Survey crews, building inspectors and police need a camera in the air above a site, without a vehicle full of equipment. They need an electric quadcopter whose arms fold for transport. It carries a mirrorless camera on a stabilised gimbal and sends a live picture to the ground. One person must ready it without tools. Crews travel by airline, so each battery must stay within the 100 Wh cabin limit. If one battery fails in flight, the aircraft must still land under power.

The camera weighs 350 g with its 16 mm lens, measures 108 × 26 × 61 mm without grip and lens, and has a 1/4-20 tripod socket. The aircraft may turn to pan it.

The maker is a small aircraft workshop that assembles by hand. It cannot make carbon laminate parts.

| Target | Value |
|---|---|
| Yearly volume | 150 |
| Take-off mass, all included | 3,750 g |
| Payload: gimbal with camera | up to 1,000 g |
| Hover at full mass | 25 min |
| Speed | 45 km/h |
| Across the rotor tips | up to 1,200 mm |
| Folded, rotors and payload off | up to 650 × 220 × 360 mm |
| Camera pitch | straight down to 15° up |
| Camera levelling in roll | 30° each way |
| Landing load on one foot | 33 N upward |
| Sideways push at an arm's end | 30 N |
| Full thrust, each rotor | 18.4 N |
| Weather | dry, air up to 40 °C |
| Factory cost without camera | €2,500 |
| Tooling for the whole aircraft | €15,000 |

# The design

**What 25 minutes asks of the rotors**

I start with hover, because it fixes the rotors, motors and batteries. At the 4,000 g that I expect once the gimbal is lightened, each rotor lifts 9.8 N. A 450 mm rotor sweeps 0.159 m², so the ideal power is 9.8 × √(9.8 / (2 × 1.225 × 0.159)) = 49 W. I assume a rotor efficiency of 63%, which gives 78 W at the shaft. With 80% in motor and controller and a little for the electronics, four rotors draw about 400 W.

The 100 Wh limit points to two packs of 14.8 V and 6.75 Ah, 99.9 Wh each. Using 85% of both gives 170 Wh, or 25.5 minutes. With 300 mm rotors the power would rise by 450/300 and the time fall to about 17 minutes, and even 408 mm rotors would give only 23, so small rotors lose. The motors stand 356 mm from the centre, which keeps the blades off the canopy, leaves 53 mm between neighbouring circles and makes 1,162 mm over the tips.

Each rotor sits directly on its motor. At an estimated 3,450 rpm, hover takes 78 W / 361 rad/s = 0.22 N m. Double thrust takes 2.83 times the power, 221 W, or 0.43 N m at 4,880 rpm. I buy a 470 rpm/V outrunner rated at 0.25 N m, with a 0.45 N m peak. Its own two bearings carry the rotor.

A bayonet takes the rotor off without tools: a 30° twist under four headed posts, held by two pawls that are pinched to let go. The posts' bearings differ between the two hands, so no rotor fits the wrong motor.

**Four arms into a 220 mm width**

Fixed arms would make a square of over 500 mm. Plug-in arms would fit the case, but would put a power and signal connector into every set-up. I choose arms that swing rearward in their own plane. The rear pivots stand 42 mm from the centre and turn 45°; the front ones stand 71 mm out and turn 130°. The rear arms then lie side by side with 12 mm between their pods, and the front arms lie outside them. The rear pair folds first, since the front pair sweeps through its place.

The hub is two 2 mm plates, 23 mm apart on posts, with the arm roots between them. A sprung pin drops through the bottom plate at each end of the swing. A stop post catches the root 0.7° beyond each pin hole, so the pin always passes over its hole.

Landing on one foot loads an arm hardest. The foot touches down about 96 mm outboard of the rotor, so a rear pivot sees 33 N × 0.410 m = 13.5 N m. Across the 23 mm gap that is about 590 N at each plate, or 77 MPa where a 5.5 mm spigot, behind its chamfer, bears on 1.4 mm of plate. Carbon would be my first choice for plates and arms, but we cannot make it. Phenolic laminate is light enough for the plates. The arms are 6061 aluminium, 18 mm across at the root and 23 mm at the pod. At the root pin's hole the moment is 33 × 0.368 = 12.1 N m on 183 mm³, or 66 MPa. Even tripled at the hole's edge that is 198 MPa, under the alloy's yield of at least 240 MPa.

The sideways push puts 30 × 285/21 = 407 N on a front latch. Toward the slot in which the pin's neck travels, only 4 mm of the hole's width is left to bear it, so the plate sees 57 MPa.

**A level camera above the ground**

A third gimbal axis would add a motor and bracket to a payload that I already estimate at 990 g. The aircraft can turn instead, so I keep roll and pitch. Holding the camera from one side would save a housing, but the pitch motor's bearings would carry the whole overhang. I use a yoke with the motor on one side and a 6800 bearing on the other. That bearing slides lengthwise, so only the motor locates the axis.

Both axes are driven directly by hollow-shaft motors. A 350 g camera 2 mm off balance needs 7 N mm; the pitch motor gives 40 N mm continuously and the roll motor 80 N mm. Pitch motor, camera body and lens pull to the left with 65 × 92 + 283 × 9 + 67 × 24 = 10,100 g mm. A 108 g brass slug 94 mm to the right answers that, and a slot under the camera trims the rest.

Stops lie 1° beyond ±35° of roll, and beyond 20° up and 90° down. They also keep the leads from winding up. The axes cross 93 mm above the floor. Rolled to its stop, the motor's dome reaches 90 mm down, so the legs can hardly be shorter.

Four silicone dampers carry the gimbal, and two pins catch it if they tear. Its shoe slides into a T-slot under the belly and mates a ten-way connector on the way.

**Where the tooling money goes**

Nineteen kinds of housing, cover, leg and fitting have shapes that suit moulding. Even at €1,000 a mould they would break the €15,000 limit, so they are laser-sintered in PA12, with 1.6 mm walls in most covers. The money goes to two rotor moulds, since each hand is needed 300 times a year and must repeat its blade shape, and to one tool for the vacuum-formed ASA canopy. That canopy has 6° of draft and springs over three barbs. Yoke, cradle and neck plate are cut from 2 mm aluminium sheet; pins, pivots and arms are turned, and the roots milled.

**Current, heat and leads**

Each pack has its own plug, fuses and switch, and the autopilot drops a pack that fails, so that it does not drain the good one. Hover on one pack is 400/14.8 = 27 A through a 60 A plug. All six drives hang on a rail that is live only when the autopilot arms it and the tail switch is on.

Each arm's leads pass its pivot on the side that folding slackens, then run inside the tube to a controller under the motor. A thermal pad, on average 7 mm thick under the round arm, leads the heat into it: 0.007 / (3.5 × 0.00024) = 8.3 K/W, or 25 K at an estimated 3 W. The gimbal's leads run through the roll motor's shaft and the stub shaft.

Assembly goes upward from the bottom plate: pivots, posts and belly shell, autopilot, latch pins, finished arms, top plate, deck, power board. Legs, packs and canopy follow, then the gimbal, and the rotors last. The autopilot comes out through a hatch in top plate and deck.

**Against the brief**

- Volume: met; no process needs more than 150 a year.
- Take-off mass: missed. I estimate 4,080 g, 9% over, mostly from doing without carbon. About 80 g of that are leads: 3.8 m to the speed controllers at 15 g/m, and the thinner ones. The pitch motor must move to the camera's right, so that a slug of (65 × 92 − 283 × 9 − 67 × 24) / 94 = 19 g replaces the 108 g one. The drum then grows from 8 to 23 mm, only 4 mm lie between the cradle and the left bearing's seat, and the cradle's leads need a new way: all this, and the slug with it, has to be worked out. I know no cheap cure for the other 240 g: can the buyer accept it?
- Payload: 990 g by estimate; to be weighed.
- Endurance: just missed until the pitch motor moves, and in hot air even then. At 4,080 g the power is 400 × 1.02^1.5 = 412 W, and 170 Wh last 24.8 minutes. The move saves 89 g, and at the 3,990 g that remain, 170 Wh / 400 W gives 25.5 minutes. That time must be measured in hover, since the 2% to spare rests on my assumed efficiencies of rotor and motor. It also holds only for air at 15 °C: at 40 °C the thinner air takes √(1.225 / 1.127) = 1.04 times the power, which leaves 24.5 minutes. The rotors must grow by at least 10 mm across. The span has 38 mm left, but the blades would meet the canopy before they filled it, so their size has to be worked out before the moulds are ordered.
- Battery limit: met, 99.9 Wh each. Landing on one pack: to be tested.
- Speed: to be tested. At 45 km/h, 96 Pa over the canopy's 0.04 m² lifts it with about 4 N.
- Span: met, 1,162 mm.
- Folded size: met, about 606 × 199 × 319 mm with the legs on.
- Camera pitch and roll: met, 90° down, 20° up, 35° each way.
- Live picture: to be tested; a converter under the cradle feeds a 5.8 GHz transmitter.
- Landing and push: to be tested. The arms bear both, but the laminate round pivots and latches, and the nylon legs and pod domes, need a load test.
- Thrust: 19.6 N by estimate, close to the motor's peak torque, to be tested. At the real mass that is twice the weight.
- Heat at 40 °C: to be tested; it relies on the aluminium arm. The motors are open to the air, so the aircraft stays out of rain.
- Set-up without tools: met for arms, rotors, payload, packs and canopy.
- Cost and tooling: not costed, so neither €2,500 nor €15,000 is shown to be met; both sums are due before release. Sintering, flat blanks and few moulds serve both.

The dome clears a hard floor by only 3 mm at full roll, before legs and dampers give under the weight. On grass the gimbal must be held level, which nothing does with the power off. So the legs must be longer: the folded height leaves 41 mm, and how much of it they need is still to be calculated.

The pitch motor's move isn't in the model below yet. I hold back its release for that, for the new rotors and legs, for the costing, and for the buyer's answer on mass.

design.py (build123d, millimetres) builds the pieces and their assembly, and ends with product, the parts list, where each made piece names the folder of its shop programs. Its other words: bodies: what moves as one, the first standing still; joins: how the copies of a body hold; joints: a tree, each at 0 in the pose drawn; stops: copies that meet at the end of a range; springs: their two ends; cables: drawn only; order: each copy with the way it comes from, and how far; show: about six seconds of the product at work; yearly: how many are made in a year; spec: the ratings, loads, sizes and flows of such a product; drives: what moves each axis; tools: tool points with their payload; balances: it walks, flies, swims or balances. Part 1 of 4:

FILE: design.py
"""Folding camera quadcopter with a two-axis gimbal. The nose points to -y; the aircraft's left is +x."""
import functools
import math

from build123d import *


# ---------------------------------------------------------------- layout; heights count from the plane of the arms
ARM_Z = 232  # plane of the arms above the floor
MOTOR_R = 356
FRONT_PIVOT_R, REAR_PIVOT_R = 71, 42
FRONT_FOLD, REAR_FOLD = 130, 45  # both pairs swing to the rear
# name, bearing of the arm, pivot radius, fold, hand of the rotor (1: anticlockwise), bearing of its blades
ARMS = [("front left", -45, FRONT_PIVOT_R, FRONT_FOLD, 1, 57),
        ("rear left", 45, REAR_PIVOT_R, REAR_FOLD, -1, 140),
        ("rear right", 135, REAR_PIVOT_R, -REAR_FOLD, 1, 43),
        ("front right", 225, FRONT_PIVOT_R, -FRONT_FOLD, -1, 135.5)]
M2_CLEAR, M25_CLEAR, M3_CLEAR, M4_CLEAR, SINK_D = 2.4, 2.9, 3.4, 4.5, 6.72  # SINK_D: head of ISO 10642 M3
CORNERS = (45, 135, 225, 315)
SMALL_PILOT, LARGE_PILOT = 1.7, 2.3  # for tapping screws 2.2 and 2.9
INSERT_PLAY = 0.15  # on each side of a sintered spigot
REAMED_PLAY = 0.04  # on the diameter of a pilot or a pin in a reamed hole
LEAD_IN = 0.4
WALL = 1.6  # of the sintered covers

# ---------------------------------------------------------------- canopy
EGG = [(0, -154), (25, -145), (48, -122), (67, -85), (80, -35), (88, 45), (80, 93), (52, 121), (0, 132)]  # half of the rim
EGG_HALF, EGG_WIDEST_Y, EGG_NOSE_Y = EGG[5][0], EGG[5][1], EGG[0][1]
RIM_Z = 15
CANOPY_T, CANOPY_DRAFT, CREASE_R = 1.35, 6, 7
SPINE = [(-165, 18), (-140, 39), (-110, 58), (-55, 78), (0, 85), (45, 86.5), (90, 77.5), (140, 48)]  # y, z along the roof
CROWN_HALF, CROWN_DROP = 95, 28  # the roof's arch from side to side
CATCH_AT, CATCH_SILL, CATCH_H, CATCH_W, CATCH_BARB = 0.14, 21, 3, 10, 2  # CATCH_AT: share of the way from nose to tail
TAIL_SLOT_H, TAIL_BARB, TAIL_LEDGE = 5.8, 4, 3  # the tail's catch takes up the scatter in the formed canopy's length
CATCH_SLOTS = (CATCH_H, CATCH_H, TAIL_SLOT_H)
CATCH_TOP, TAIL_TOP = CATCH_SILL + 3.8, CATCH_SILL + 6.5  # of the tabs
CATCH_RUN, CATCH_ROUND, CATCH_OUT = 4, 12, 2.5  # a slot seen from above: straight length, diameter of its ends, and their distance from the rim

# ---------------------------------------------------------------- belly shell
BELLY = [(15, 0.5, 1), (5, 1, 4), (-4, 2, 8), (-11, 3.5, 14), (-16, 6, 24), (-20.5, 10.5, 38), (-24, 17, 54)]  # z, inset at the side, at the nose
BELLY_Z, BELLY_LIP_Z, BELLY_END = BELLY[-1][0], -14, [(100, 42), (0, 108), (-100, 42)]
BELLY_RIBS, LIP_INSET, LIP_H = (0.07, 0.22), 2.1, 4
BOSS_D, BOSS_FLOOR, FINGER_HOLE = 9, 2, 17  # a finger hole lies under each end of each latch's way

# ---------------------------------------------------------------- hub
PLATE_T, HUB_GAP = 2, 23
PLATE_IN, PLATE_OUT = HUB_GAP / 2, HUB_GAP / 2 + PLATE_T
TOP_EDGE = [(16, -124), (39, -108), (39, -80), (65, -58), (63, -37), (47, -22), (47, 44), (21, 100)]  # the arms' leads come down beside its nose
BOTTOM_EDGE = [(16, -124), (42, -104), (59, -74), (65, -56), (63, -37), (47, -22), (47, 26), (57, 42), (55, 55), (37, 66), (21, 100)]
PLATE_CORNER, WINDOW_CORNER = 6, 4
HATCH = (0, -25, 46, 38)  # x, y, width, length: the autopilot and its plugs come out through top plate and deck here
TOP_WINDOWS = [(0, -87, 44, 34), HATCH, (0, 62, 28, 40)]
BOTTOM_WINDOWS = [(0, -72, 40, 18), (0, -22, 12, 28), (0, 60, 28, 44)]
POST_D, POST_THREAD, POST_FLATS = 6, 8, (5, 4)  # for a spanner: across, and length
NOSE_POST, MID_POST_Y, TAIL_POST = (30, -103), -50, (10, 92)
PIVOT_D, PIVOT_SPIGOT, PIVOT_THREAD = 7, (5.5, 1.8), 10  # a pivot is a post with a spigot in each plate
WASHER_D, WASHER_T = 12, 0.5  # the plates nip both washers against the root, so that it does not rock

# ---------------------------------------------------------------- arm root and latch
ROOT_H, ROOT_W, ROOT_WEB, ROOT_FILLET = HUB_GAP - 2 * WASHER_T, 12, 3.6, 3.5  # a bar in the lower half; over it a column round the pivot, and a web
ROOT_SOCKET, SOCKET_L, FLANGE_W, FLANGE_T, GLUE_GAP = 21.4, 18, 22, 3, 0.1
FRONT_ROOT, REAR_ROOT = (27.5, 12, -21), (21.5, 29.5, 24)  # length of the tail, and x of the flange and of the latch
STOP_R = 21  # of the rear arms' stop posts, about their pivot
FOLD_OVERRUN = 0.7  # a root meets its post this many degrees beyond each latch hole, so that the pin always drops
WIRE_D, WIRE_AT, SLEEVE = 6, (5, 3.2), (5, 4)  # a hole through the flange on each side of the web: y, z; the one that the leads take has a sleeve: bore, length
LATCH_BORE, LATCH_HOLE, LATCH_PLAY, LATCH_TRAVEL, LATCH_ROOF = 8, 7, 0.05, 2.5, -1.5  # the pin's collar runs in the root, and its nose stands in the bottom plate
BUTTON_D, BUTTON_T, BUTTON_NECK, BUTTON_SLOT = 6.5, 2, 2.5, 3  # pressed from below; its neck then runs in a slot of the bottom plate
SPRING_D, SPRING_WIRE, SPRING_FITTED, SPRING_FREE, SPRING_COILS, SPRING_BORE = 4.8, 0.5, 9, 12.5, 6, 5.2
ROOT_PIN_D, ROOT_PIN_L, ROOT_PIN_AT = 2, 20, 9  # ROOT_PIN_AT: from the tube's end

ARM_THIN, ARM_THICK, ARM_BORE = 18, 23, 16
ARM_END_X, ARM_POD_L = 18, 44  # the end beyond the rotor's axis, and the straight length there
ARM_STEPS = [(20.5, 64), (19, 133), (17.5, 201)]  # the bore follows the taper in drilled steps
ARM_WINDOW_D, ARM_WINDOW_X = 11, -9  # lets the wires out in the pod, through a bush
KEY_D, KEY_HOLE, KEY_L, KEY_X = 4, 3.98, 30, 9  # a dowel, pressed into the motor seat, passes both walls of the tube and keeps the rotor's axis upright
PLUG_L, PLUG_FLANGE, PLUG_NOSE = 6, (22, 1), (8, 2.2)

# ---------------------------------------------------------------- pods
POD_D, POD_BORE, POD_LOW, POD_HIGH = 47, 44.6, -20, 21
SEAT_D, SEAT_Z, SEAT_T, SEAT_SCREWS, SEAT_THREAD = 41.4, 13, 5, (0, 120, 240), (4.5, 5.8)  # SEAT_THREAD: tapped and drilled depth
SEAT_BORE, SEAT_WINDOW_D, SEAT_WINDOW_R, SEAT_WINDOWS = 10, 8, 14.5, (90, 180, 270)
COLLAR_TOP, COLLAR_BORE, VENTS, VENT_W, VENT_H, VENT_Z = 35.5, 44, 18, 3.8, 10, 27.5
DOME_Z, DOME_SPIGOT = -22.5, 5
DOME_TAB, DOME_SCREW_Z = (20, 9, 5), -16.5  # the pod's end screw clamps a tab (width at its root and its top, height), and a second screw lies under the arm
DOME_WEB_Y, DOME_WEB_Z = 7.4, -23.5  # two webs brace the leg's socket
LAMP_DROP = 27  # degrees below the dome's equator
ESC_D, ESC_FLAT, ESC_Z, ESC_HOLE_R, ESC_HOLES = 40, 17.4, -19.5, 16.5, (30, 210)
ESC_FEED, ESC_PHASE, ESC_LAMP, ESC_SIGNAL = (-11, 2.8), (4.5, 16.5), (10, 1.4), (-6, 0)  # pads of the supply, the motor, the lamp and the signal
THERMAL_PAD, THERMAL_PAD_X = (20, 12, 8), 8  # leads the speed controller's heat into the arm, which the rotor's wash cools
BOARD_T, PACK_HOLE, FEED_HOLE, PHASE_HOLE = 1.6, 4.5, 2.15, 1.75  # plated holes for XT60 pins, and for wires of 1.5 and 1 mm2

# ---------------------------------------------------------------- rotor motor: outrunner 3612, 12 teeth and 14 magnets
MOTOR_Z, MOTOR_H, BELL_D, STATOR_D, STACK = SEAT_Z + SEAT_T, 26, 42.5, 36, 12
MOTOR_BASE_D, MOTOR_BASE_T, MOTOR_TUBE_D, MOTOR_PCD, BELL_PCD, SHAFT_D, SHAFT_STUD = 38, 4, 13, 25, 12, 4, 11  # the shaft centres holder, lock and rotor
MOTOR_BEARING, MOTOR_BEARINGS_Z, MOTOR_CLIP_T, STATOR_Z = (4, 9, 4), (1.5, 17.5), 0.6, 13  # 684

HOLDER_Z, HOLDER_T, DISC_D = MOTOR_Z + MOTOR_H, 2.6, 48
LOCK_GAP, LOCK_T, LOCK_LIP, LOCK_ROOF, LOCK_TURN = 0.3, 4.3, 1.6, 1, 30
LOCK_Z = HOLDER_Z + HOLDER_T + LOCK_GAP
LOCK_R, LOCK_POSTS = 15.5, {1: (60, 150), -1: (-65, -140)}  # each post has a twin opposite; the hands differ, so that no rotor fits the wrong motor
LOCK_NECK, LOCK_HEAD, LOCK_HEAD_T, NUT_POCKET = 3.6, 6, 1.3, 2.7
WAVE_OUTER, WAVE_BORE, WAVE_T, WAVE_HIGH, WAVE_TURN = 25.6, 21.4, 0.3, 1.4, 30  # free, it is 3.2 high: it presses the lock under the posts' heads with 40 N
PAWL_R, PAWL_ARC, PAWL_ROOM = 21.2, 45, 1.4  # a springy finger in the holder's rim: inner radius, length in degrees, travel
TOOTH_T, TOOTH_ARC, TOOTH_H, LOCK_BARB = 1.4, 8, 2, 1
ROTOR_Z, ROTOR_HUB, ROTOR_SCREW_X, BLADE_EDGE = LOCK_Z + LOCK_T, (46, 19, 4.2), 15, 0.8
ROTOR_BORE = SHAFT_D + REAMED_PLAY
# radius, leading edge, trailing edge, thickness, pitch angle, rise
BLADE = [(20, 9, -9, 3.6, 0, 0.2), (27, 9.3, -9.3, 3.6, 2, 0.3), (36, 11, -10, 3.5, 8, 0.9), (48.5, 15, -13, 3.4, 14, 1.7), (61, 18.5, -18, 3.3, 17, 2.2),
         (76.5, 19.5, -22, 3.1, 17.5, 2.5), (97, 18.5, -21, 2.9, 15.6, 3), (119.5, 17, -18, 2.6, 13.4, 3.3), (142, 15.5, -15.5, 2.3, 11.5, 3.6), (164.5, 13.5, -13, 2, 10, 4),
         (184.5, 11.5, -10.5, 1.8, 9, 4.3), (201.5, 8.5, -8, 1.6, 8.3, 4.6), (214, 5.5, -5.5, 1.4, 7.8, 4.8), (220.5, 3, -3.7, 1.2, 7.6, 4.9), (225, 0.5, -2.2, 1.1, 7.5, 5)]
AIRFOIL = [(0.08, 0.55), (0.3, 1), (0.55, 0.8), (0.8, 0.4)]  # share of the chord, share of the thickness
CAP_T, CAP_END_W, CAP_WAIST, CAP_SCOOP = 3.8, 23, 16, 1.6

# Lengths run along the leg from where it leaves the dome.
LEG_AT, LEG_SPLAY, LEG_L = (7, 0, -47), 28.5, 196.8
LEG_TOP, LEG_TIP = (7, 13), (6.4, 8.6)  # thick, wide
LEG_PLUG, LEG_PLUG_L, LEG_PLAY, LEG_KEY = (7, 12.4), 23, 0.1, 2.2  # LEG_KEY: both inner corners are bevelled, so that it fits one way only
LEG_FINGER, LEG_BARB_AT, LEG_BARB = (5, 10, 21.5), 18.5, 0.8  # a finger in the socket's inner wall: width, root, tip; its barb drops into a notch of the leg
LEG_RIBS, LEG_RIB_W = [(3.5, 3.5), (0.6, 6.2), (-2.4, 5.1)], 2  # crush ribs in the socket, each with its twin, take up the play
LEG_COLLAR, LEG_COLLAR_AT = (10.5, 17, 6), -18
ROD_D, ROD_OFFSET, ROD_FROM, ROD_L = 4, 1.3, 18, 200
LOOP_R, LOOP_WIRE, LOOP_AT, LOOP_SPLAY, LOOP_LEAN = 12, 4.6, (-5, 7.5, 4.3), 24, 12
FOOT_SOCKET, FOOT_WALL, FOOT_PAD, FOOT_GUSSET = 7, 1.3, (7.5, 19), (4, 9)  # FOOT_GUSSET: blends the loops into the leg

# ---------------------------------------------------------------- packs, deck and boards
PACK, PACK_Y, PACK_Z, PACK_GAP = (46, 140, 45), 18, 19.5, 2
BAY, BAY_PADS = (49, 146), (30.5, 21)  # room for a pack's tolerance and swelling; a foam pad at each end (x, z) takes up the play
DECK_T, DECK_WALL_H, DECK_NOSE, DECK_TAIL_W = 1.5, 12, (82, -118), 30
DECK_RIBS, STRAPS, STRAP_W, STRAP_T = (-46, -4, 46, 82), (-16, 60), 16, 1
POWER, POWER_Y, POWER_Z, POWER_HOLES = (82, 60), -88, 21, (75, 53)
PACK_SOCKET, PACK_SOCKET_AT = (15.6, 8.2, 15), (14, 21)  # XT60
PLUG_DEEP, PLUG_GRIP, PACK_PINS, PACK_BEND = 7, 8, 7.2, 14
FEED_SOCKET, FEED_PINS, FEED_PIN_HOLE, FEED_DEEP, FEED_GRIP = (10.2, 5.2, 10.7), 5, 1.8, 5.5, 9  # XT30
FEED_X, FEED_Y, FEED_BEND = 33, {True: -6.5, False: -18.5}, 7.2  # the sockets of a front and a rear arm, on the power board
FEED_D, COMB_X = 2.4, FEED_X + 2 * FEED_BEND  # the leads snap into a comb in the deck, so that folding does not work the plugs
PILOT, PILOT_Y, PAD, PAD_X = (42, 40), -25, (10, 36, 3), 13
DECK_WINDOW = (0, -89, 56, 36)
POWER_PLUGS = {"autopilot": (0, 12), "payload": (13, -4), "stop": (-13, -4)}  # on the board's underside
PILOT_PLUGS = {"power": (0, -16), "radio": (-13, -16), "satellite": (5.2, 16), "payload": (-5.2, 16), "front": (17, -7), "rear": (14, 16)}
STOP_Y, STOP_Z, STOP_PANEL = 127, 4.5, (22, 16)  # the stop switch looks aft from under the canopy's tail; STOP_PANEL: width and height
ROCKER_SWITCH_L = 15  # rim length, in front of the panel
ROCKER_SWITCH_W = 10.5  # rim width
ROCKER_SWITCH_RIM = 1.5  # rim thickness
ROCKER_SWITCH_CUT_L = 13.5  # cut-out length
ROCKER_SWITCH_CUT_W = 8.5  # cut-out width
ROCKER_SWITCH_PANEL_MIN = 0.8  # thinnest panel
ROCKER_SWITCH_PANEL_MAX = 2  # thickest panel
ROCKER_SWITCH_DEPTH = 10.5  # body depth behind the panel's front, without the tabs
ROCKER_SWITCH_TILT = 11  # tilt of the rocker to either side
ROCKER_SWITCH_TAB_W = 2.8  # width of the push-on tabs
ROCKER_SWITCH_TAB_L = 6  # length of the tabs
ROCKER_SWITCH_TABS = [[0, 0], [5, 0]]  # tabs' places, x and y
RADIO, RADIO_Y = (33, 25, 7), -102
GNSS, GNSS_Y, GNSS_Z = (25, 25, 9), 105, 52  # its patch stands as high as the canopy allows, to see over the packs
TAPE = (18, 10, 1)

# ---------------------------------------------------------------- payload mount
RECEIVER_W, RECEIVER_Y, RECEIVER_ROOF, RECEIVER_H = 41, (-66, 40), 2.5, 7.5
SLOT_W, SLOT_H, SLOT_MOUTH, SLOT_END, SLOT_CORNER = 35.4, 3.2, 29, 30, 6
SLOT_FLARE = (38.4, 12)  # the mouth is a funnel: width in front, and length
RECEIVER_WINDOWS = [(0, -49, 11, 18, 3), (0, -12, 22, 44, 3)]  # the first takes the shoe's barb
SHOE_FRONT, SHOE_PLAY, SHOE_Z, SHOE_SCREWS = -25, 0.25, -32, [(9, -18), (-9, -18), (9, 8), (-9, 8)]
SHOE_RAMP, SHOE_NOSE = (12, 1.5), (6, 2.5)  # lead-ins under its flange and beside its stem: length, depth
TONGUE_W, TONGUE_T, TONGUE_Y, THUMB, SHOE_BARB = 20, 3.6, -96, (10, 8.5), (5, 1.9, 10)  # SHOE_BARB: width, depth in the receiver, length; it lets go at 8 N
LINK, LINK_Y = (13, 6, 5), 30  # ten-way payload connector
LINK_EAR, LINK_FLOAT, LINK_LEAD, LINK_PEG = (2, 2.5, 2.5), 0.4, 0.6, (2, 4, 4)  # the plug floats by two ears; the socket has two pegs: diameter, x, y
DAMPERS, DAMPER_Y, DAMPER_H, DAMPER_D, DAMPER_NECK, DAMPER_LIP = (62, 54), 10, 10, 14, 7, (11, 2)
DAMPER_PLATE, DAMPER_PLATE_HOLE = (78, 70), (0, 18, 12)
DROP_D, DROP_L, DROP_HEAD, DROP_HOLE = 6, 15, (13, 1.5), 10  # two pins hang clear through the lower plate, and catch it if the dampers pull out
NECK_Z = SHOE_Z - 2 * PLATE_T - DAMPER_H

# ---------------------------------------------------------------- gimbal
GIMBAL_Y, GIMBAL_Z = -25, -139  # where the roll and pitch axes cross
CAN_D, CAN_Y, CAN_Z = 48, -3, -79
CAN_VENTS, CAN_VENT = (-103, -90, -77), (13, 2, -67)  # bearings; height, width, z
NECK_W, NECK_FRONT, NECK_BACK, NECK_LOW, NECK_THROAT, NECK_EDGE = 45, 73, 131, -165, -100, 6
NECK_ARCH = [(40, NECK_Z), (105, -70), (NECK_BACK, -122)]
NECK_SCREWS = [(0, -22), (16, 16), (-16, 16)]
NECK_PLATE_SCREWS = [(x, z) for x in (17.5, -17.5) for z in (-105, -160)]
NECK_HATCH, NECK_HATCH_Y, NECK_HATCH_SCREWS = (36, 38, 5), 102, [(0, 79), (0, 125)]  # under the controller's sockets
DRIVER, DRIVER_Z = (41, 48), -118  # gimbal controller
DRIVER_Y = NECK_FRONT + DRIVER[1] / 2 + 0.05
DRIVER_PLUGS = {"payload": (0, -19), "transmitter": (-14, -4), "roll": (-9, 20), "pitch": (9, 20), "sensor": (0, -15), "shutter": (-9, -14), "video": (-13, -5)}
VIDEO, CONVERTER, CONVERTER_AT = (26, 20, 8), (32, 22, 7), (-26, -18)  # transmitter, and the HDMI converter under the cradle
GIMBAL_MOTOR_H, ROLL_MOTOR_D, PITCH_MOTOR_D, GIMBAL_PCD, GIMBAL_BORE = 22, 42, 35, 19, 8  # each lead's JST SH plug passes every bore on its way
GIMBAL_BASE_T, LEAD_R, LEAD_BORE = 6, 14, 10  # the leads leave a motor's base at LEAD_R
SHEET_T, BEND_R, BUSH_D = 2, 2, 9.5
YOKE_HALF, YOKE_R, YOKE_BACK = 77, 21, NECK_FRONT - PLATE_T - GIMBAL_MOTOR_H
ROLL_RANGE, PITCH_RANGE, OVERRUN = (-35, 35), (-20, 90), 1  # hard stops lie OVERRUN beyond the controller's limits, and keep the leads from winding up
ROLL_STOP_L, ROLL_STOP_UP = GIMBAL_MOTOR_H + SHEET_T, round((YOKE_R + DROP_D / 2) / math.cos(math.radians(ROLL_RANGE[1] + OVERRUN)), 1)  # meets the crossbar's edge
PITCH_STOP_D, PITCH_STOP_L, PITCH_STOP_R = 3, 10, 16  # a pin in the drum, whose tip runs in a notch of the left cheek
YOKE_SCREWS, YOKE_DOWELS = [(7, 15.5), (16, -15.5), (28, 15.5)], [(14, 15.5), (31, -15.5)]  # y, and z from the axis; the heads lie outside the cradle's sweep
YOKE_BOSS, DOWEL_D, DOWEL_HOLE, DOWEL_L = 7, 3, 2.95, 8  # two dowels put each housing in line with the other
YOKE_WIRE, YOKE_WINDOW = (40, 8, BUSH_D), (41, 32, 22, 6)  # hole for the wires: y, z, diameter; lightening window: x, width, height, corner
DUCT_DEEP, DUCT_SCREWS = 13.5, [(64, -10), (-64, -10)]
HOUSING_PLAN = [(114, -15), (113, 2), (107.5, 20), (96, 37), (81, YOKE_BACK)]
HOUSING_X, HOUSING_EDGE = HOUSING_PLAN[0][0], 3
PITCH_MOTOR_X, PITCH_DOME_H, DOME_SPIGOT_D, WELL_FLOOR, WELL_PILOT = 81, 26, 33, 2.5, 1.5
DOME_FINGERS, FINGER_ARC, FINGER_T, FINGER_BARB, FINGER_HOOK = (30, 150, 270), 22, 1.6, 0.7, 2.5  # the dome snaps into a groove FINGER_HOOK under the face
DRUM_D, DRUM_BORE, STUB_FLANGE, STUB_D, STUB_PCD = 25, 5, (21, 4), 12, 16
CRADLE_BORE, SPIGOT_L = 10, 1.8  # drum and stub have a spigot in the cradle, and the drum one in the motor
STUB_BEARING, BEARING_FLOAT = (10, 19, 5), 0.7  # 6800; its outer ring slides in the housing, so that only the motor locates the axis lengthwise
YOKE_BORES = {1: DRUM_D + 2, -1: STUB_FLANGE[0] + 1}  # in the left and the right cheek
WEIGHT, WEIGHT_AT = (24, 28), (-1, -6.5)  # balances the pitch motor and the camera about the roll axis
CRADLE_X, CRADLE_Z, CRADLE_W, CRADLE_R = (-58, 73), -165, 40, 14
CRADLE_LOW = CRADLE_Z - SHEET_T - GIMBAL_Z
BALANCE_SLOT, CRADLE_WINDOWS = (11.4, 22, 3.3), [(0, 14, 16, 5), (50, 14, 16, 5)]  # the camera is trimmed both ways in the slot
CAMERA_SCREW_HEAD = (20, 3)
CABLE_CLIP, CLIP_X, CLIP_Y, CLIP_REACH, CLIP_BOSS = (4.5, 8.5, 7), (-48, 66), -38, 14, (5.6, 5.5)  # bore, outside, width; its screw lies CLIP_REACH behind
CLIP_SLIT = 2
CAMERA, CAMERA_X, CAMERA_FACE_Y = (108, 26, 61), 9, -33
LENS_X, LENS_UP, LENS_D, LENS_L, MOUNT_T = 24, 30.2, 60, 23, 3
GRIP_W, GRIP_DEEP, TRIPOD_D = 25, 10, 6.35  # 1/4-20 UNC
SENSOR, SENSOR_Z, SENSOR_PLUG = (24, 13), -156, (-7.5, 0)

UP, DOWN = (Align.CENTER, Align.CENTER, Align.MIN), (Align.CENTER, Align.CENTER, Align.MAX)


def polar(r, angle, at=(0, 0)):
    return at[0] + r * math.cos(math.radians(angle)), at[1] + r * math.sin(math.radians(angle))


def both(*points):
    """Points of the left side, each followed by its twin on the right."""
    return [(side * x, y) for x, y in points for side in (1, -1)]


def front_stop():
    """One post stops the front root's tail when the arm is open, and its socket when it is folded."""
    between, socket, tail = math.radians(180 - FRONT_FOLD - 2 * FOLD_OVERRUN), (ROOT_SOCKET + POST_D) / 2, (ROOT_W + POST_D) / 2
    turn = math.atan2(socket * math.sin(between), tail + socket * math.cos(between))
    return polar(socket / math.sin(turn), ARMS[0][1] + FRONT_FOLD + FOLD_OVERRUN + math.degrees(turn), polar(FRONT_PIVOT_R, ARMS[0][1]))


TAIL_ANGLE = math.degrees(math.asin((ROOT_W + POST_D) / 2 / STOP_R))
FRONT_STOP = front_stop()
OPEN_STOP = polar(STOP_R, ARMS[1][1] + 180 - FOLD_OVERRUN - TAIL_ANGLE, polar(REAR_PIVOT_R, ARMS[1][1]))
FOLDED_STOP = polar(STOP_R, ARMS[1][1] + 180 + REAR_FOLD + FOLD_OVERRUN + TAIL_ANGLE, polar(REAR_PIVOT_R, ARMS[1][1]))
MID_POST = (OPEN_STOP[0], MID_POST_Y)
POSTS = both(FRONT_STOP, TAIL_POST, FOLDED_STOP, NOSE_POST, OPEN_STOP, MID_POST)
DECK_POSTS, RECEIVER_POSTS, BELLY_POSTS = both(FRONT_STOP, TAIL_POST, MID_POST), both(OPEN_STOP, MID_POST), both(FOLDED_STOP, NOSE_POST)
PIVOTS = [polar(r, bearing) for _, bearing, r, *_ in ARMS]
ROOT_SIZES = [FRONT_ROOT, REAR_ROOT, REAR_ROOT, FRONT_ROOT]
LATCH_XS = [latch for *_, latch in ROOT_SIZES]
LATCH_WAYS = [[polar(x, bearing + turn, polar(r, bearing)) for turn in (0, fold / 2, fold)] for x, (_, bearing, r, fold, *_) in zip(LATCH_XS, ARMS)]
LATCH_HOLES = [place for places in LATCH_WAYS for place in places[::2]]
LEG_PLACE = Location(LEG_AT, (0, -LEG_SPLAY, 0))
LAMP_PLACE = Pos(0, 0, DOME_Z) * Rot(0, 90 + LAMP_DROP, 0) * Pos(0, 0, POD_D / 2 - 4.5)
SLOT_Z = BELLY_Z - RECEIVER_ROOF
FEED_SOCKETS = [(math.copysign(FEED_X, fold), FEED_Y[r == FRONT_PIVOT_R]) for _, _, r, fold, *_ in ARMS]
FEED_SPOTS = [(x, y + way * FEED_PINS / 2) for x, y in FEED_SOCKETS for way in (1, -1)]


def revolved(profile):
    """A solid of revolution about z from (radius, z) corners."""
    with BuildPart() as part:
        with BuildSketch(Plane.XZ):
            Polygon(*profile, align=None)
        revolve(axis=Axis.Z)
    return part.part


# ================================================================ canopy and belly shell
@functools.cache
def rim():
    """The left half of the canopy's rim, from the nose to the tail."""
    return Edge.make_spline([Vector(*p) for p in EGG], tangents=[Vector(1, 0), Vector(-1, 0)], scale=False)


def rim_place(share):
    """On the rim, with x pointing out of it and z up; a negative share lies on the right."""
    side, at, way = math.copysign(1, share), rim().position_at(abs(share)), rim().tangent_at(abs(share))
    return Location(Plane((side * at.X, at.Y, 0), x_dir=(side * way.Y, -way.X, 0), z_dir=(0, 0, 1)))


def catch_places():
    return [rim_place(share) for share in (CATCH_AT, -CATCH_AT, 1)]


def rim_face(z, inset=0.0, side=0.0, nose=0.0):
    """The rim at height z: moved in by inset all round, or shrunk by side and nose."""
    points = [(rim_place(k / 24) * Pos(-inset, 0, 0)).position for k in range(-24, 24)]
    across, along = 1 - side / EGG_HALF, 1 - nose / (EGG_WIDEST_Y - EGG_NOSE_Y)
    points = [Vector(p.X * across, EGG_WIDEST_Y + (p.Y - EGG_WIDEST_Y) * along, z) for p in points]
    return Face(Wire([Edge.make_spline(points, periodic=True, parameters=list(range(49)))]))


@functools.cache
def canopy_body(inset, low):
    """Drafted flanks under an arched roof, which meet in a rounded crease; inset from the outside, and down to low."""
    lean, top = math.tan(math.radians(CANOPY_DRAFT)), 95
    spine = Edge.make_spline([Vector(0, y, z) for y, z in SPINE])
    arches = []
    for k in range(15):
        at, way = spine.position_at(k / 14), spine.tangent_at(k / 14)
        y, z = at.Y + inset * way.Z, at.Z - inset * way.Y
        with BuildSketch(Plane.XZ.offset(-y)) as arch:
            with BuildLine():
                ThreePointArc((-CROWN_HALF, z - CROWN_DROP), (0, z), (CROWN_HALF, z - CROWN_DROP))
                Polyline((CROWN_HALF, z - CROWN_DROP), (CROWN_HALF, z - 120), (-CROWN_HALF, z - 120), (-CROWN_HALF, z - CROWN_DROP))
            make_face()
        arches.append(arch.sketch.face())
    with BuildPart() as body:
        loft([rim_face(z, inset + (z - RIM_Z) * lean) for z in (low, top)], ruled=True)
        loft(arches, mode=Mode.INTERSECT)
        fillet([e for e in body.edges() if e.bounding_box().min.Z > RIM_Z + 2], CREASE_R - inset)
    return body.part


def make_canopy():
    outside, inside = canopy_body(0, RIM_Z), canopy_body(CANOPY_T, RIM_Z - 2)
    with BuildPart() as canopy:
        add(outside)
        add(inside, mode=Mode.SUBTRACT)
        for place, height in zip(catch_places(), CATCH_SLOTS):
            with BuildSketch(Plane(place * Pos(CATCH_OUT, 0, CATCH_SILL))):
                SlotCenterToCenter(CATCH_RUN, CATCH_ROUND, rotation=90)
            extrude(amount=height, mode=Mode.SUBTRACT)
    return canopy.part


def catch_tab(foot, top, thick, barb):
    """A tab whose barb drops into a slot of the canopy; x = 0 is the rim."""
    sill = CATCH_SILL
    face = -CANOPY_T - (sill - RIM_Z) * math.tan(math.radians(CANOPY_DRAFT))
    with BuildPart() as tab:
        with BuildSketch(Plane.XZ):
            Polygon((face - 1.2 - thick, foot), (face - 1.2, foot), (face - 1.2, sill + 0.35), (face + barb, sill + 0.35), (face + barb, sill + 0.9),
                    (face - 1.4, top), (face - 1.2 - thick, top), align=None)
        extrude(amount=CATCH_W / 2, both=True)
    return tab.part


@functools.cache
def belly_body(wall):
    faces = []
    for k, (z, side, nose) in enumerate(BELLY):
        above, below = BELLY[max(k - 1, 0)], BELLY[min(k + 1, len(BELLY) - 1)]
        grow = [wall * math.hypot(1, (below[i] - above[i]) / (above[0] - below[0])) for i in (1, 2)]
        faces.append(rim_face(z + (k == 0 and wall), 0, side + grow[0], nose + grow[1]))
    with BuildPart() as body:
        loft(faces)
        if wall:
            split(bisect_by=Plane.XY.offset(BELLY_Z + wall), keep=Keep.TOP)
    return body.part


def make_belly_shell():
    outside, inside, core, tab = belly_body(0), belly_body(WALL), belly_body(WALL / 2), catch_tab(4, CATCH_TOP, 2.6, CATCH_BARB)  # stiff: the canopy springs over these
    edge = (FLANGE_W / 2 + 0.5) * math.sqrt(2)
    with BuildPart() as ledge:  # under the canopy's rim, with a lip that centres it
        extrude(rim_face(RIM_Z - WALL, -1), amount=WALL, dir=(0, 0, 1))
        add(core, mode=Mode.INTERSECT)
        extrude(rim_face(RIM_Z, LIP_INSET), amount=LIP_H, dir=(0, 0, 1))
        extrude(rim_face(RIM_Z - 2, LIP_INSET + 2), amount=LIP_H + 3, dir=(0, 0, 1), mode=Mode.SUBTRACT)
    with BuildPart() as fittings:
        with Locations(*[(x, y, -PLATE_OUT) for x, y in RECEIVER_POSTS + BELLY_POSTS]):
            Cylinder(BOSS_D / 2, 20, align=DOWN)
        with Locations(*[rim_place(s) * Pos(0, 0, 11) for share in BELLY_RIBS for s in (share, -share)]):
            Box(17, WALL, 24, align=DOWN)
        with Locations(*[place * Pos(0, 0, 7) for place in catch_places()[:2]]):
            Box(14, CATCH_W, 4, align=DOWN)
        add(core, mode=Mode.INTERSECT)
    with BuildPart() as shell:
        add(outside)
        add(inside, mode=Mode.SUBTRACT)
        add(ledge.part)
        with BuildSketch(Plane.XY.offset(BELLY_LIP_Z)):  # open behind the front arms, which fold through here
            Polygon((0, -edge), (120, -120 - edge), (120, 150), (-120, 150), (-120, -120 - edge), align=None)
        extrude(amount=40, mode=Mode.SUBTRACT)
        with BuildSketch(Plane.XY.offset(BELLY_Z - 1)):  # the dish ends in an arc
            with BuildLine():
                ThreePointArc(*BELLY_END)
                Polyline(BELLY_END[0], (100, 150), (-100, 150), BELLY_END[2])
            make_face()
        extrude(amount=20, dir=(0, 0, 1), mode=Mode.SUBTRACT)
        add(fittings.part)
        with Locations(*catch_places()[:2]):
            add(tab)
        with Locations(*[(x, y, -PLATE_OUT) for x, y in RECEIVER_POSTS + BELLY_POSTS]):
            Cylinder(M3_CLEAR / 2, 20, align=DOWN, mode=Mode.SUBTRACT)
        with Locations(*[(x, y, -PLATE_OUT - BOSS_FLOOR) for x, y in BELLY_POSTS]):
            Cylinder(3.2, 20, align=DOWN, mode=Mode.SUBTRACT)
        with BuildSketch(Plane.XY.offset(BELLY_Z)):  # for the payload's lead
            with Locations((0, RECEIVER_Y[1] + 11)):
                SlotOverall(18, 14)
        extrude(amount=3, both=True, mode=Mode.SUBTRACT)
        with Locations(*[(x, y, BELLY_LIP_Z) for x, y in LATCH_HOLES]):
            Cylinder(FINGER_HOLE / 2, 20, align=DOWN, mode=Mode.SUBTRACT)
    return shell.part


# ================================================================ hub
def hub_plate(edge, windows, holes):
    """holes: {diameter: places}"""
    with BuildPart() as plate:
        with BuildSketch() as outline:
            Polygon(*edge, *[(-x, y) for x, y in edge[::-1]], align=None)
            fillet(outline.vertices(), PLATE_CORNER)
            for x, y, width, length in windows:
                with Locations((x, y)):
                    RectangleRounded(width, length, WINDOW_CORNER, mode=Mode.SUBTRACT)
            for d, places in holes.items():
                with Locations(*places):
                    Circle(d / 2, mode=Mode.SUBTRACT)
        extrude(amount=PLATE_T)
    return plate.part


def make_top_plate():
    return hub_plate(TOP_EDGE, TOP_WINDOWS, {3.2: POSTS, PIVOT_SPIGOT[0]: PIVOTS})


def unslotted_bottom_plate():
    return hub_plate(BOTTOM_EDGE, BOTTOM_WINDOWS, {3.2: POSTS, PIVOT_SPIGOT[0]: PIVOTS, LATCH_HOLE: LATCH_HOLES})


def make_bottom_plate():
    blank = unslotted_bottom_plate()
    with BuildPart() as plate:
        add(blank)
        with BuildSketch():  # the ways of the latches' buttons, from open to folded
            for places in LATCH_WAYS:
                SlotArc(Edge.make_three_point_arc(*[Vector(*p) for p in places]), BUTTON_SLOT)
        extrude(amount=PLATE_T, mode=Mode.SUBTRACT)
    return plate.part


def make_hub_post():
    with BuildPart() as post:
        Cylinder(POST_D / 2, HUB_GAP, align=UP)
        chamfer(post.edges().filter_by(GeomType.CIRCLE), 0.3)
        Cylinder(2.5 / 2, HUB_GAP, align=UP, mode=Mode.SUBTRACT)
        with Locations((0, 0, 0), (0, 0, HUB_GAP - POST_THREAD)):
            Cylinder(3 / 2, POST_THREAD, align=UP, mode=Mode.SUBTRACT)  # M3 from both ends
        with Locations(*[(0, side * (POST_FLATS[0] + 2) / 2, HUB_GAP) for side in (1, -1)]):
            Box(POST_D, 2, POST_FLATS[1], align=DOWN, mode=Mode.SUBTRACT)
    return post.part


def make_fold_pivot():
    """z = 0 is its lower shoulder."""
    shank, spigot, reach = (PIVOT_D - REAMED_PLAY) / 2, (PIVOT_SPIGOT[0] - REAMED_PLAY) / 2, PIVOT_SPIGOT[1]
    end = [(2.5 / 2, PIVOT_THREAD - reach), (3 / 2, PIVOT_THREAD - reach), (3 / 2, -reach), (spigot - LEAD_IN, -reach), (spigot, LEAD_IN - reach), (spigot, 0), (shank, 0)]  # M3
    blank = revolved(end + [(r, HUB_GAP - z) for r, z in end[::-1]])
    with BuildPart() as pivot:
        add(blank)
        with Locations(Location((0, 0, HUB_GAP / 2), (0, 90, 0))):  # a pin through here holds it while its first screw is tightened
            Cylinder(2 / 2, PIVOT_D, mode=Mode.SUBTRACT)
    return pivot.part


def make_thrust_washer():
    with BuildPart() as washer:
        with BuildSketch():
            Circle(WASHER_D / 2)
            Circle(PIVOT_D / 2 + 0.1, mode=Mode.SUBTRACT)
        extrude(amount=WASHER_T)
    return washer.part


def make_battery_deck():
    inner, floor, tab = (2 * BAY[0] + PACK_GAP, BAY[1]), PLATE_OUT + DECK_T, catch_tab(RIM_Z - 0.5, TAIL_TOP, 1.8, TAIL_BARB)
    outer, tail, combs = [size + 2 * WALL for size in inner], EGG[-1][1], [(math.copysign(COMB_X, x), POWER_Y + y) for x, y in FEED_SPOTS]
    board_holes = GridLocations(*POWER_HOLES, 2, 2).locations
    with BuildPart() as deck:
        with BuildSketch(Plane.XY.offset(PLATE_OUT)):
            with Locations((0, PACK_Y)):
                RectangleRounded(*outer, 3)
            with Locations((0, DECK_NOSE[1] / 2)):
                RectangleRounded(DECK_NOSE[0], -DECK_NOSE[1], 4)
            with Locations((0, POWER_Y + sum(FEED_Y.values()) / 2)):
                RectangleRounded(2 * COMB_X + 4, 23, 2)
            RectangleRounded(DECK_TAIL_W, tail + TAIL_LEDGE, 4, align=(Align.CENTER, Align.MIN))  # the canopy's tail rests on this
            for x, y, width, length in [DECK_WINDOW, HATCH, (0, 20, 56, 38)] + [(x, y, 34, 28) for x, y in both((26, 64))]:
                with Locations((x, y)):
                    RectangleRounded(width, length, WINDOW_CORNER, mode=Mode.SUBTRACT)
            for x, y in combs:
                with Locations((x, y)):
                    Circle(FEED_D / 2 + 0.1, mode=Mode.SUBTRACT)
                with Locations((x + math.copysign(2, x), y)):
                    Rectangle(4, FEED_D - 0.4, mode=Mode.SUBTRACT)
        extrude(amount=DECK_T)
        with BuildSketch(Plane.XY.offset(floor)):  # a fence round both packs
            with Locations((0, PACK_Y)):
                RectangleRounded(*outer, 3)
                RectangleRounded(*inner, 1.4, mode=Mode.SUBTRACT)
        fence = extrude(amount=DECK_WALL_H)
        chamfer(fence.faces().sort_by(Axis.Z)[-1].inner_wires()[0].edges(), 0.8)
        with BuildSketch(Plane.YZ):  # a wall between the packs, which runs on as the tail's backbone
            Polygon((HATCH[1] + HATCH[3] / 2, PLATE_OUT), (tail - 3, PLATE_OUT), (tail - 3, floor + 2), (GNSS_Y + 12, floor + DECK_WALL_H), (HATCH[1] + HATCH[3] / 2, floor + DECK_WALL_H), align=None)
            with Locations((PACK_Y - outer[1] / 2 + 1, floor)):
                Rectangle(HATCH[1] - HATCH[3] / 2 - PACK_Y + outer[1] / 2 - 1, DECK_WALL_H, align=Align.MIN)
        extrude(amount=WALL / 2, both=True)
        with Locations(*[(0, y, floor) for y in DECK_RIBS]):  # the packs lie on ribs, clear of the screw heads
            Box(inner[0] + WALL, 2, PACK_Z - floor, align=UP)
        with Locations(*[(0, y, floor) for y in STRAPS]):
            Box(2 * inner[0], STRAP_W + 2, STRAP_T + 1, align=UP, mode=Mode.SUBTRACT)
        with Locations(*[(x, y, PLATE_OUT) for x, y in PIVOTS + [p for p in POSTS if p not in DECK_POSTS + both(NOSE_POST)]]):
            Cylinder(4.2, PACK_Z - PLATE_OUT, align=UP, mode=Mode.SUBTRACT)
        with Locations(*[(x, y, PLATE_OUT) for x, y in both(NOSE_POST)]):
            Cylinder(3.4, DECK_T, align=UP, mode=Mode.SUBTRACT)
        with Locations((8, GNSS_Y - 1.5, PLATE_OUT)):  # for the satellite receiver's lead and its plug
            Cylinder(4, DECK_T, align=UP, mode=Mode.SUBTRACT)
        with Locations(*[(x, y, floor) for x, y in DECK_POSTS]):
            Cylinder(M3_CLEAR / 2, DECK_T, align=DOWN, mode=Mode.SUBTRACT)
            Cylinder(4.4, DECK_WALL_H, align=UP, mode=Mode.SUBTRACT)
        with Locations(*[Pos(0, POWER_Y, PLATE_OUT) * hole for hole in board_holes]):
            Cylinder(2.8, POWER_Z - PLATE_OUT, align=UP)
            with Locations((0, 0, POWER_Z - PLATE_OUT)):
                Cylinder(SMALL_PILOT / 2, 6.3, align=DOWN, mode=Mode.SUBTRACT)
        with Locations((0, GNSS_Y + 3, floor)):  # pedestal of the satellite receiver
            Box(WALL, 18, GNSS_Z - floor - 1, align=UP)
        with Locations((0, GNSS_Y + 5, floor)):
            Box(GNSS[0] - 4, WALL, GNSS_Z - floor - 1, align=UP)
        with Locations((0, GNSS_Y + 3, GNSS_Z)):
            Box(GNSS[0], GNSS[1] - 6, WALL, align=DOWN)
        with Locations(catch_places()[2]):
            add(tab)
        with BuildSketch(Plane.YZ):  # the stop switch's panel hangs between two cheeks
            Polygon((GNSS_Y + 5, PLATE_OUT), (STOP_Y - WALL - 1, PLATE_OUT - STOP_PANEL[1]), (STOP_Y, PLATE_OUT - STOP_PANEL[1]), (STOP_Y, PLATE_OUT), align=None)
        extrude(amount=STOP_PANEL[0] / 2, both=True)
        with Locations((0, STOP_Y - WALL, PLATE_OUT)):
            Box(STOP_PANEL[0] - 2 * WALL, 20, STOP_PANEL[1], align=(Align.CENTER, Align.MAX, Align.MAX), mode=Mode.SUBTRACT)
        with Locations((0, STOP_Y, STOP_Z)):
            Box(ROCKER_SWITCH_CUT_L + 0.2, 4 * WALL, ROCKER_SWITCH_CUT_W, mode=Mode.SUBTRACT)
    return deck.part


# ================================================================ arms
def root_plan(sizes, upper):
    """The outline of a root's lower half, or of its upper half, up to the flange; the socket stands beyond it as a block."""
    tail, flange, _ = sizes
    with BuildSketch() as plan:
        with Locations((flange, 0)):
            Rectangle(FLANGE_T + SOCKET_L, FLANGE_W, align=(Align.MIN, Align.CENTER))
            Rectangle(flange + (0 if upper else tail), ROOT_WEB if upper else ROOT_W, align=(Align.MAX, Align.CENTER))
        if upper:
            Circle(ROOT_W / 2)
        else:
            fillet(plan.vertices().group_by(Axis.X)[0], 1.5)
        fillet([v for v in plan.vertices() if 0 < v.X < flange + 1 and 1 < abs(v.Y) < FLANGE_W / 2 - 1], ROOT_FILLET)
    return plan.sketch


def arm_root(sizes):
    """x runs along the arm from the pivot. The tail meets the stop posts; the leads pass over it."""
    _, flange, latch = sizes
    lower, upper, floor, bore = root_plan(sizes, False), root_plan(sizes, True), flange + FLANGE_T, ARM_THIN + GLUE_GAP
    with BuildPart() as root:
        extrude(lower, amount=ROOT_H / 2, dir=(0, 0, -1))
        extrude(upper, amount=ROOT_H / 2, dir=(0, 0, 1))
        with BuildSketch(Plane.YZ.offset(floor)):
            Rectangle(2 * FLANGE_W, 2 * ROOT_H)
            Circle(ROOT_SOCKET / 2, mode=Mode.SUBTRACT)
        extrude(amount=SOCKET_L, mode=Mode.SUBTRACT)
        with Locations(radial(0, floor + SOCKET_L, 0)):
            CounterSinkHole(bore / 2, bore / 2 + LEAD_IN, SOCKET_L, 90)
        with BuildSketch(Plane.YZ.offset(floor)):
            with Locations(*both(WIRE_AT)):
                Circle(WIRE_D / 2)
        extrude(amount=-FLANGE_T - ROOT_FILLET, mode=Mode.SUBTRACT)
        with Locations(Location((0, 0, -ROOT_H / 2), (180, 0, 0))):
            CounterSinkHole(PIVOT_D / 2, PIVOT_D / 2 + LEAD_IN, counter_sink_angle=90)
            with Locations((latch, 0, 0)):
                CounterSinkHole(LATCH_BORE / 2, LATCH_BORE / 2 + LEAD_IN, ROOT_H / 2 + LATCH_ROOF, 90)
        with Locations((floor + ROOT_PIN_AT, 0, 0)):
            Cylinder(ROOT_PIN_D / 2, ROOT_H, mode=Mode.SUBTRACT)
    return root.part


def make_front_root():
    return arm_root(FRONT_ROOT)


def make_rear_root():
    return arm_root(REAR_ROOT)


LATCH_TOP_Z, BUTTON_Z = LATCH_ROOF - LATCH_TRAVEL, -PLATE_OUT - LATCH_TRAVEL - 0.3


def make_latch_pin():
    collar, nose, neck, button, low, seat = (LATCH_BORE - LATCH_PLAY) / 2, (LATCH_HOLE - LATCH_PLAY) / 2, BUTTON_NECK / 2, BUTTON_D / 2, BUTTON_Z - BUTTON_T, LATCH_ROOF - SPRING_FITTED
    return revolved([(0, low), (button - LEAD_IN, low), (button, low + LEAD_IN), (button, BUTTON_Z), (neck, BUTTON_Z), (neck, -PLATE_OUT), (nose - 0.2, -PLATE_OUT), (nose, 0.2 - PLATE_OUT), (nose, -PLATE_IN),
                     (collar, -PLATE_IN), (collar, LATCH_TOP_Z - LEAD_IN), (collar - LEAD_IN, LATCH_TOP_Z), (SPRING_BORE / 2, LATCH_TOP_Z), (SPRING_BORE / 2, seat), (0, seat)])


def make_latch_spring():
    with BuildPart() as spring:
        Cylinder(SPRING_D / 2, SPRING_FITTED, align=UP)
        Cylinder(SPRING_D / 2 - SPRING_WIRE, SPRING_FITTED, align=UP, mode=Mode.SUBTRACT)
    return spring.part


def arm_length(pivot_r):
    flange = (FRONT_ROOT if pivot_r == FRONT_PIVOT_R else REAR_ROOT)[1]
    return MOTOR_R + ARM_END_X - pivot_r - flange - FLANGE_T


def arm_tube(pivot_r):
    """Along z from the root's end; the wire window looks toward +x."""
    length, point = arm_length(pivot_r), math.tan(math.radians(20))
    outside = [(ARM_THIN / 2 - 0.3, 0), (ARM_THIN / 2, 0.3), (ARM_THIN / 2, SOCKET_L), (ARM_THICK / 2, length - ARM_POD_L), (ARM_THICK / 2, length - 0.3), (ARM_THICK / 2 - 0.3, length)]
    bore = [(ARM_STEPS[0][0] / 2, length)]
    for (d, depth), smaller in zip(ARM_STEPS, [d for d, _ in ARM_STEPS[1:]] + [ARM_BORE]):
        bore += [(d / 2, length - depth), (smaller / 2, length - depth - (d - smaller) / 2 * point)]
    with BuildPart() as tube:
        with BuildSketch(Plane.XZ):
            Polygon((ARM_BORE / 2, 0), *outside, *bore, align=None)
        revolve(axis=Axis.Z)
        with Locations(Location((0, 0, ROOT_PIN_AT), (0, 90, 0))):
            Cylinder(ROOT_PIN_D / 2, ARM_THICK, mode=Mode.SUBTRACT)
        with Locations(Location((0, 0, length - ARM_END_X + ARM_WINDOW_X), (0, 90, 0))):
            Cylinder(ARM_WINDOW_D / 2, ARM_THICK, align=UP, mode=Mode.SUBTRACT)
        with Locations(Location((0, 0, length - ARM_END_X + KEY_X), (0, 90, 0))):  # drilled in one jig with the root pin's hole
            Cylinder((KEY_D + REAMED_PLAY) / 2, ARM_THICK + 1, mode=Mode.SUBTRACT)
    return tube.part


def make_front_arm():
    return arm_tube(FRONT_PIVOT_R)


def make_rear_arm():
    return arm_tube(REAR_PIVOT_R)


def plug_profile():
    spigot, (flange, flange_t), (nose, nose_z) = ARM_STEPS[0][0] / 2 - 0.04, PLUG_FLANGE, PLUG_NOSE
    return [(2, -PLUG_L), (spigot - 0.5, -PLUG_L), (spigot, 0.5 - PLUG_L), (spigot, 0), (flange / 2, 0), (flange / 2, flange_t), (nose / 2, flange_t), (nose / 2, nose_z), (2, nose_z)]


def make_arm_plug():
    return revolved(plug_profile())  # M4 through


# ================================================================ pods; x points away from the hub
def radial(angle, r, z):
    """z of the place points outward."""
    return Rot(0, 0, angle) * Pos(r, 0, z) * Rot(0, 90, 0)


def make_pod_shell():
    with BuildPart() as shell:
        with BuildSketch(Plane.XY.offset(POD_LOW)):
            Circle(POD_D / 2)
            Circle(POD_BORE / 2, mode=Mode.SUBTRACT)
        extrude(amount=POD_HIGH - POD_LOW)
        for d, places in ((ARM_THICK + 0.1, [radial(180, 0, 0)]), (M4_CLEAR, [radial(0, 0, 0)]), (M2_CLEAR, [radial(180, 0, DOME_SCREW_Z)]), (2.2, [radial(a, 0, SEAT_Z + SEAT_T / 2) for a in SEAT_SCREWS])):
            with Locations(*places):
                Cylinder(d / 2, POD_D, align=UP, mode=Mode.SUBTRACT)
    return shell.part

def make_motor_seat():
    with BuildPart() as seat:
        Cylinder(SEAT_D / 2, SEAT_T, align=UP)
        chamfer(seat.edges().filter_by(GeomType.CIRCLE), 0.3)
        with BuildSketch():
            Circle(SEAT_BORE / 2)
            with PolarLocations(MOTOR_PCD / 2, 4, 45):
                Circle(M3_CLEAR / 2)
            with Locations(*[polar(SEAT_WINDOW_R, a) for a in SEAT_WINDOWS]):
                Circle(SEAT_WINDOW_D / 2)
            with Locations((KEY_X, 0)):
                Circle(KEY_HOLE / 2)
        extrude(amount=SEAT_T, mode=Mode.SUBTRACT)
        with Locations(*[radial(a, SEAT_D / 2, SEAT_T / 2) for a in SEAT_SCREWS]):
            Cylinder(2 / 2, SEAT_THREAD[0], align=DOWN, mode=Mode.SUBTRACT)  # M2
            Cylinder(1.6 / 2, SEAT_THREAD[1], align=DOWN, mode=Mode.SUBTRACT)
    return seat.part


def make_vent_collar():
    outer, skirt, seat = POD_D / 2 + 0.2, POD_BORE / 2 - INSERT_PLAY, SEAT_D / 2 + INSERT_PLAY
    with BuildPart() as collar:
        with BuildSketch(Plane.XZ):
            Polygon((seat - 1.4, SEAT_Z - 1), (skirt - 0.4, SEAT_Z - 1), (skirt, SEAT_Z - 0.6), (skirt, POD_HIGH), (outer, POD_HIGH), (outer, COLLAR_TOP - 1.5), (outer - 0.8, COLLAR_TOP),
                    (COLLAR_BORE / 2, COLLAR_TOP), (COLLAR_BORE / 2, POD_HIGH + 1), (seat + 0.4, POD_HIGH + 1), (seat, POD_HIGH + 0.6), (seat, SEAT_Z), (seat - 1.4, SEAT_Z), align=None)
        revolve(axis=Axis.Z)
        with BuildSketch(*[Plane(radial(360 * k / VENTS, COLLAR_BORE / 2 - 1, VENT_Z)) for k in range(VENTS)]):
            RectangleRounded(VENT_H, VENT_W, 1)
        extrude(amount=4, mode=Mode.SUBTRACT)
        with Locations(*[radial(a, 0, SEAT_Z + SEAT_T / 2) for a in SEAT_SCREWS]):
            Cylinder(M2_CLEAR / 2, POD_D, align=UP, mode=Mode.SUBTRACT)
    return collar.part


def make_pod_dome():
    outer, spigot, top = POD_D / 2, POD_BORE / 2 - INSERT_PLAY, POD_LOW + DOME_SPIGOT
    inner, hole, bore = spigot - 1.4, [size + 2 * LEG_PLAY for size in LEG_PLUG], leg_socket()
    (finger_w, finger_root, finger_tip), face = LEG_FINGER, -hole[0] / 2
    with BuildPart() as fittings:
        with BuildSketch(Plane(LEG_PLACE * Pos(0, 0, -4))):  # the leg's socket
            RectangleRounded(hole[0] + 4, hole[1] + 4, 2.5)
        extrude(amount=LEG_PLUG_L + 4 + WALL)
        with Locations((0, DOME_WEB_Y, DOME_WEB_Z), (0, -DOME_WEB_Y, DOME_WEB_Z)):
            Box(POD_D, WALL, outer, align=DOWN)
        with Locations((-ESC_FLAT - 0.3, 0, POD_LOW)):
            Box(6, 5.6, outer, align=(Align.MAX, Align.CENTER, Align.MAX))
        with Locations(*[(*polar(ESC_HOLE_R, a), ESC_Z) for a in ESC_HOLES]):
            Cylinder(2.7, 20, align=DOWN)
        with Locations(LAMP_PLACE * Pos(0, 0, 1)):
            Cylinder(3, 4, align=UP)
        with Locations((0, 0, DOME_Z)):
            Sphere(outer - WALL / 2, rotation=(90, 0, 90), mode=Mode.INTERSECT)
    (wide, narrow, high), band = DOME_TAB, sector(inner, spigot, -60, 60)
    with BuildPart() as lugs:
        with BuildSketch(Plane.XY.offset(top - 1)):
            with Locations((ARM_END_X + PLUG_NOSE[1], 0)):  # a flat for the plug's nose
                Rectangle(4, narrow + 2, align=(Align.MIN, Align.CENTER))
            Circle(POD_BORE / 2 - 0.02, mode=Mode.INTERSECT)
            add(band)
        extrude(amount=high - top + 1)
        with BuildSketch(Plane.YZ):
            Polygon((-wide / 2, top - 1), (wide / 2, top - 1), (narrow / 2, high), (-narrow / 2, high), align=None)
        extrude(amount=POD_D, mode=Mode.INTERSECT)
        with BuildSketch(Plane.XY.offset(POD_LOW)):
            with Locations((-ESC_FLAT - 0.3, 0)):
                Rectangle(6, 5.6, align=(Align.MAX, Align.CENTER))
            Circle(POD_BORE / 2 - 0.02, mode=Mode.INTERSECT)
        extrude(amount=DOME_SCREW_Z + 2.8 - POD_LOW)
    with BuildPart() as dome:
        with BuildSketch(Plane.YZ):
            with BuildLine():
                Polyline((outer, DOME_Z), (outer, POD_LOW), (spigot, POD_LOW), (spigot, top - 0.5), (spigot - 0.5, top), (inner, top), (inner, DOME_Z + 1), (outer - WALL, DOME_Z))
                CenterArc((0, DOME_Z), outer - WALL, -90, 90)
                Line((0, DOME_Z - outer + WALL), (0, DOME_Z - outer))
                CenterArc((0, DOME_Z), outer, -90, 90)
            make_face()
        revolve(axis=Axis.Z)
        add(fittings.part)
        add(lugs.part)
        for d, place in ((M4_CLEAR, radial(0, 0, 0)), (SMALL_PILOT, radial(180, 0, DOME_SCREW_Z))):
            with Locations(place):
                Cylinder(d / 2, POD_D, align=UP, mode=Mode.SUBTRACT)
        extrude(LEG_PLACE * Pos(0, 0, -4) * bore, amount=LEG_PLUG_L + 4, mode=Mode.SUBTRACT)
        with BuildSketch(Plane(LEG_PLACE) * Pos(face, 0, finger_root) * Rot(0, -90, 0)):  # a slit round the finger
            Rectangle(finger_tip - finger_root + 0.7, finger_w + 1.4, align=(Align.MIN, Align.CENTER))
            Rectangle(finger_tip - finger_root, finger_w, align=(Align.MIN, Align.CENTER), mode=Mode.SUBTRACT)
        extrude(amount=2.5, mode=Mode.SUBTRACT)
        extrude(LEG_PLACE * leg_barb(0), amount=finger_w / 2, both=True)
        with Locations(*[(*polar(ESC_HOLE_R, a), ESC_Z) for a in ESC_HOLES]):
            Cylinder(SMALL_PILOT / 2, 6.5, align=DOWN, mode=Mode.SUBTRACT)
        with Locations(LAMP_PLACE):
            Cylinder(1.6, 8, align=UP, mode=Mode.SUBTRACT)
    return dome.part


# ================================================================ legs; z runs up the leg, x is its outer face
def leg_section(z, size, grow=0.0):
    with BuildSketch(Plane.XY.offset(z)) as section:
        Ellipse(size[0] / 2 + grow, size[1] / 2 + grow)
    return section.sketch.face()


def leg_plug(grow):
    """The section of the leg's upper end."""
    with BuildSketch() as section:
        Rectangle(LEG_PLUG[0] + 2 * grow, LEG_PLUG[1] + 2 * grow)
        chamfer(section.vertices().group_by(Axis.X)[0], LEG_KEY + 0.6 * grow)
        fillet(section.vertices().group_by(Axis.X)[-1], 1 + grow)
    return section.sketch


def leg_socket():
    """The section of the dome's socket."""
    loose, snug = leg_plug(LEG_PLAY), leg_plug(0)
    with BuildSketch() as section:
        add(loose)
        with Locations(*[(x, side * y) for x, y in LEG_RIBS for side in (1, -1)]):
            Circle(LEG_RIB_W / 2, mode=Mode.SUBTRACT)
        add(snug)
    return section.sketch


def leg_barb(grow):
    """The barb of the dome's finger seen from the side, with a gentle ramp going in and a steep one coming out; grown, the notch that takes it."""
    wall, crest = -LEG_PLUG[0] / 2 - LEG_PLAY, LEG_BARB - LEG_PLUG[0] / 2 + grow
    with BuildSketch(Plane.XZ) as barb:
        Polygon((wall - 0.5, LEG_BARB_AT - grow - 0.5), (wall, LEG_BARB_AT - grow - 0.5), (crest, LEG_BARB_AT + 1.4), (crest, LEG_BARB_AT + 2), (wall, LEG_BARB_AT + 2.6), (wall - 0.5, LEG_BARB_AT + 2.6), align=None)
    return barb.sketch


def make_leg():
    collar_t, plug, notch = LEG_COLLAR[2], leg_plug(0), leg_barb(0.1)
    sections = [leg_section(LEG_COLLAR_AT, LEG_TOP), leg_section(25 - LEG_L, LEG_TIP), leg_section(-LEG_L, LEG_TIP)]
    with BuildPart() as leg:
        loft(sections, ruled=True)
        extrude(Pos(0, 0, LEG_COLLAR_AT) * plug, amount=LEG_PLUG_L - LEG_COLLAR_AT)
        chamfer(leg.edges().group_by(Axis.Z)[-1], 0.6)
        extrude(notch, amount=LEG_FINGER[0] / 2 + 0.3, both=True, mode=Mode.SUBTRACT)
        with BuildSketch(Plane.XY.offset(-LEG_L)):  # open groove for the rod
            with Locations((ROD_OFFSET + 3, 0)):
                SlotCenterToCenter(6, ROD_D + 2 * INSERT_PLAY)
        extrude(amount=LEG_L + ROD_FROM, mode=Mode.SUBTRACT)
        with BuildSketch(Plane.XY.offset(LEG_COLLAR_AT)):
            RectangleRounded(*LEG_COLLAR[:2], 3.5)
            with Locations((ROD_OFFSET, 0)):
                Circle(ROD_D / 2 + INSERT_PLAY, mode=Mode.SUBTRACT)
        extrude(amount=collar_t / 2, both=True)
    return leg.part
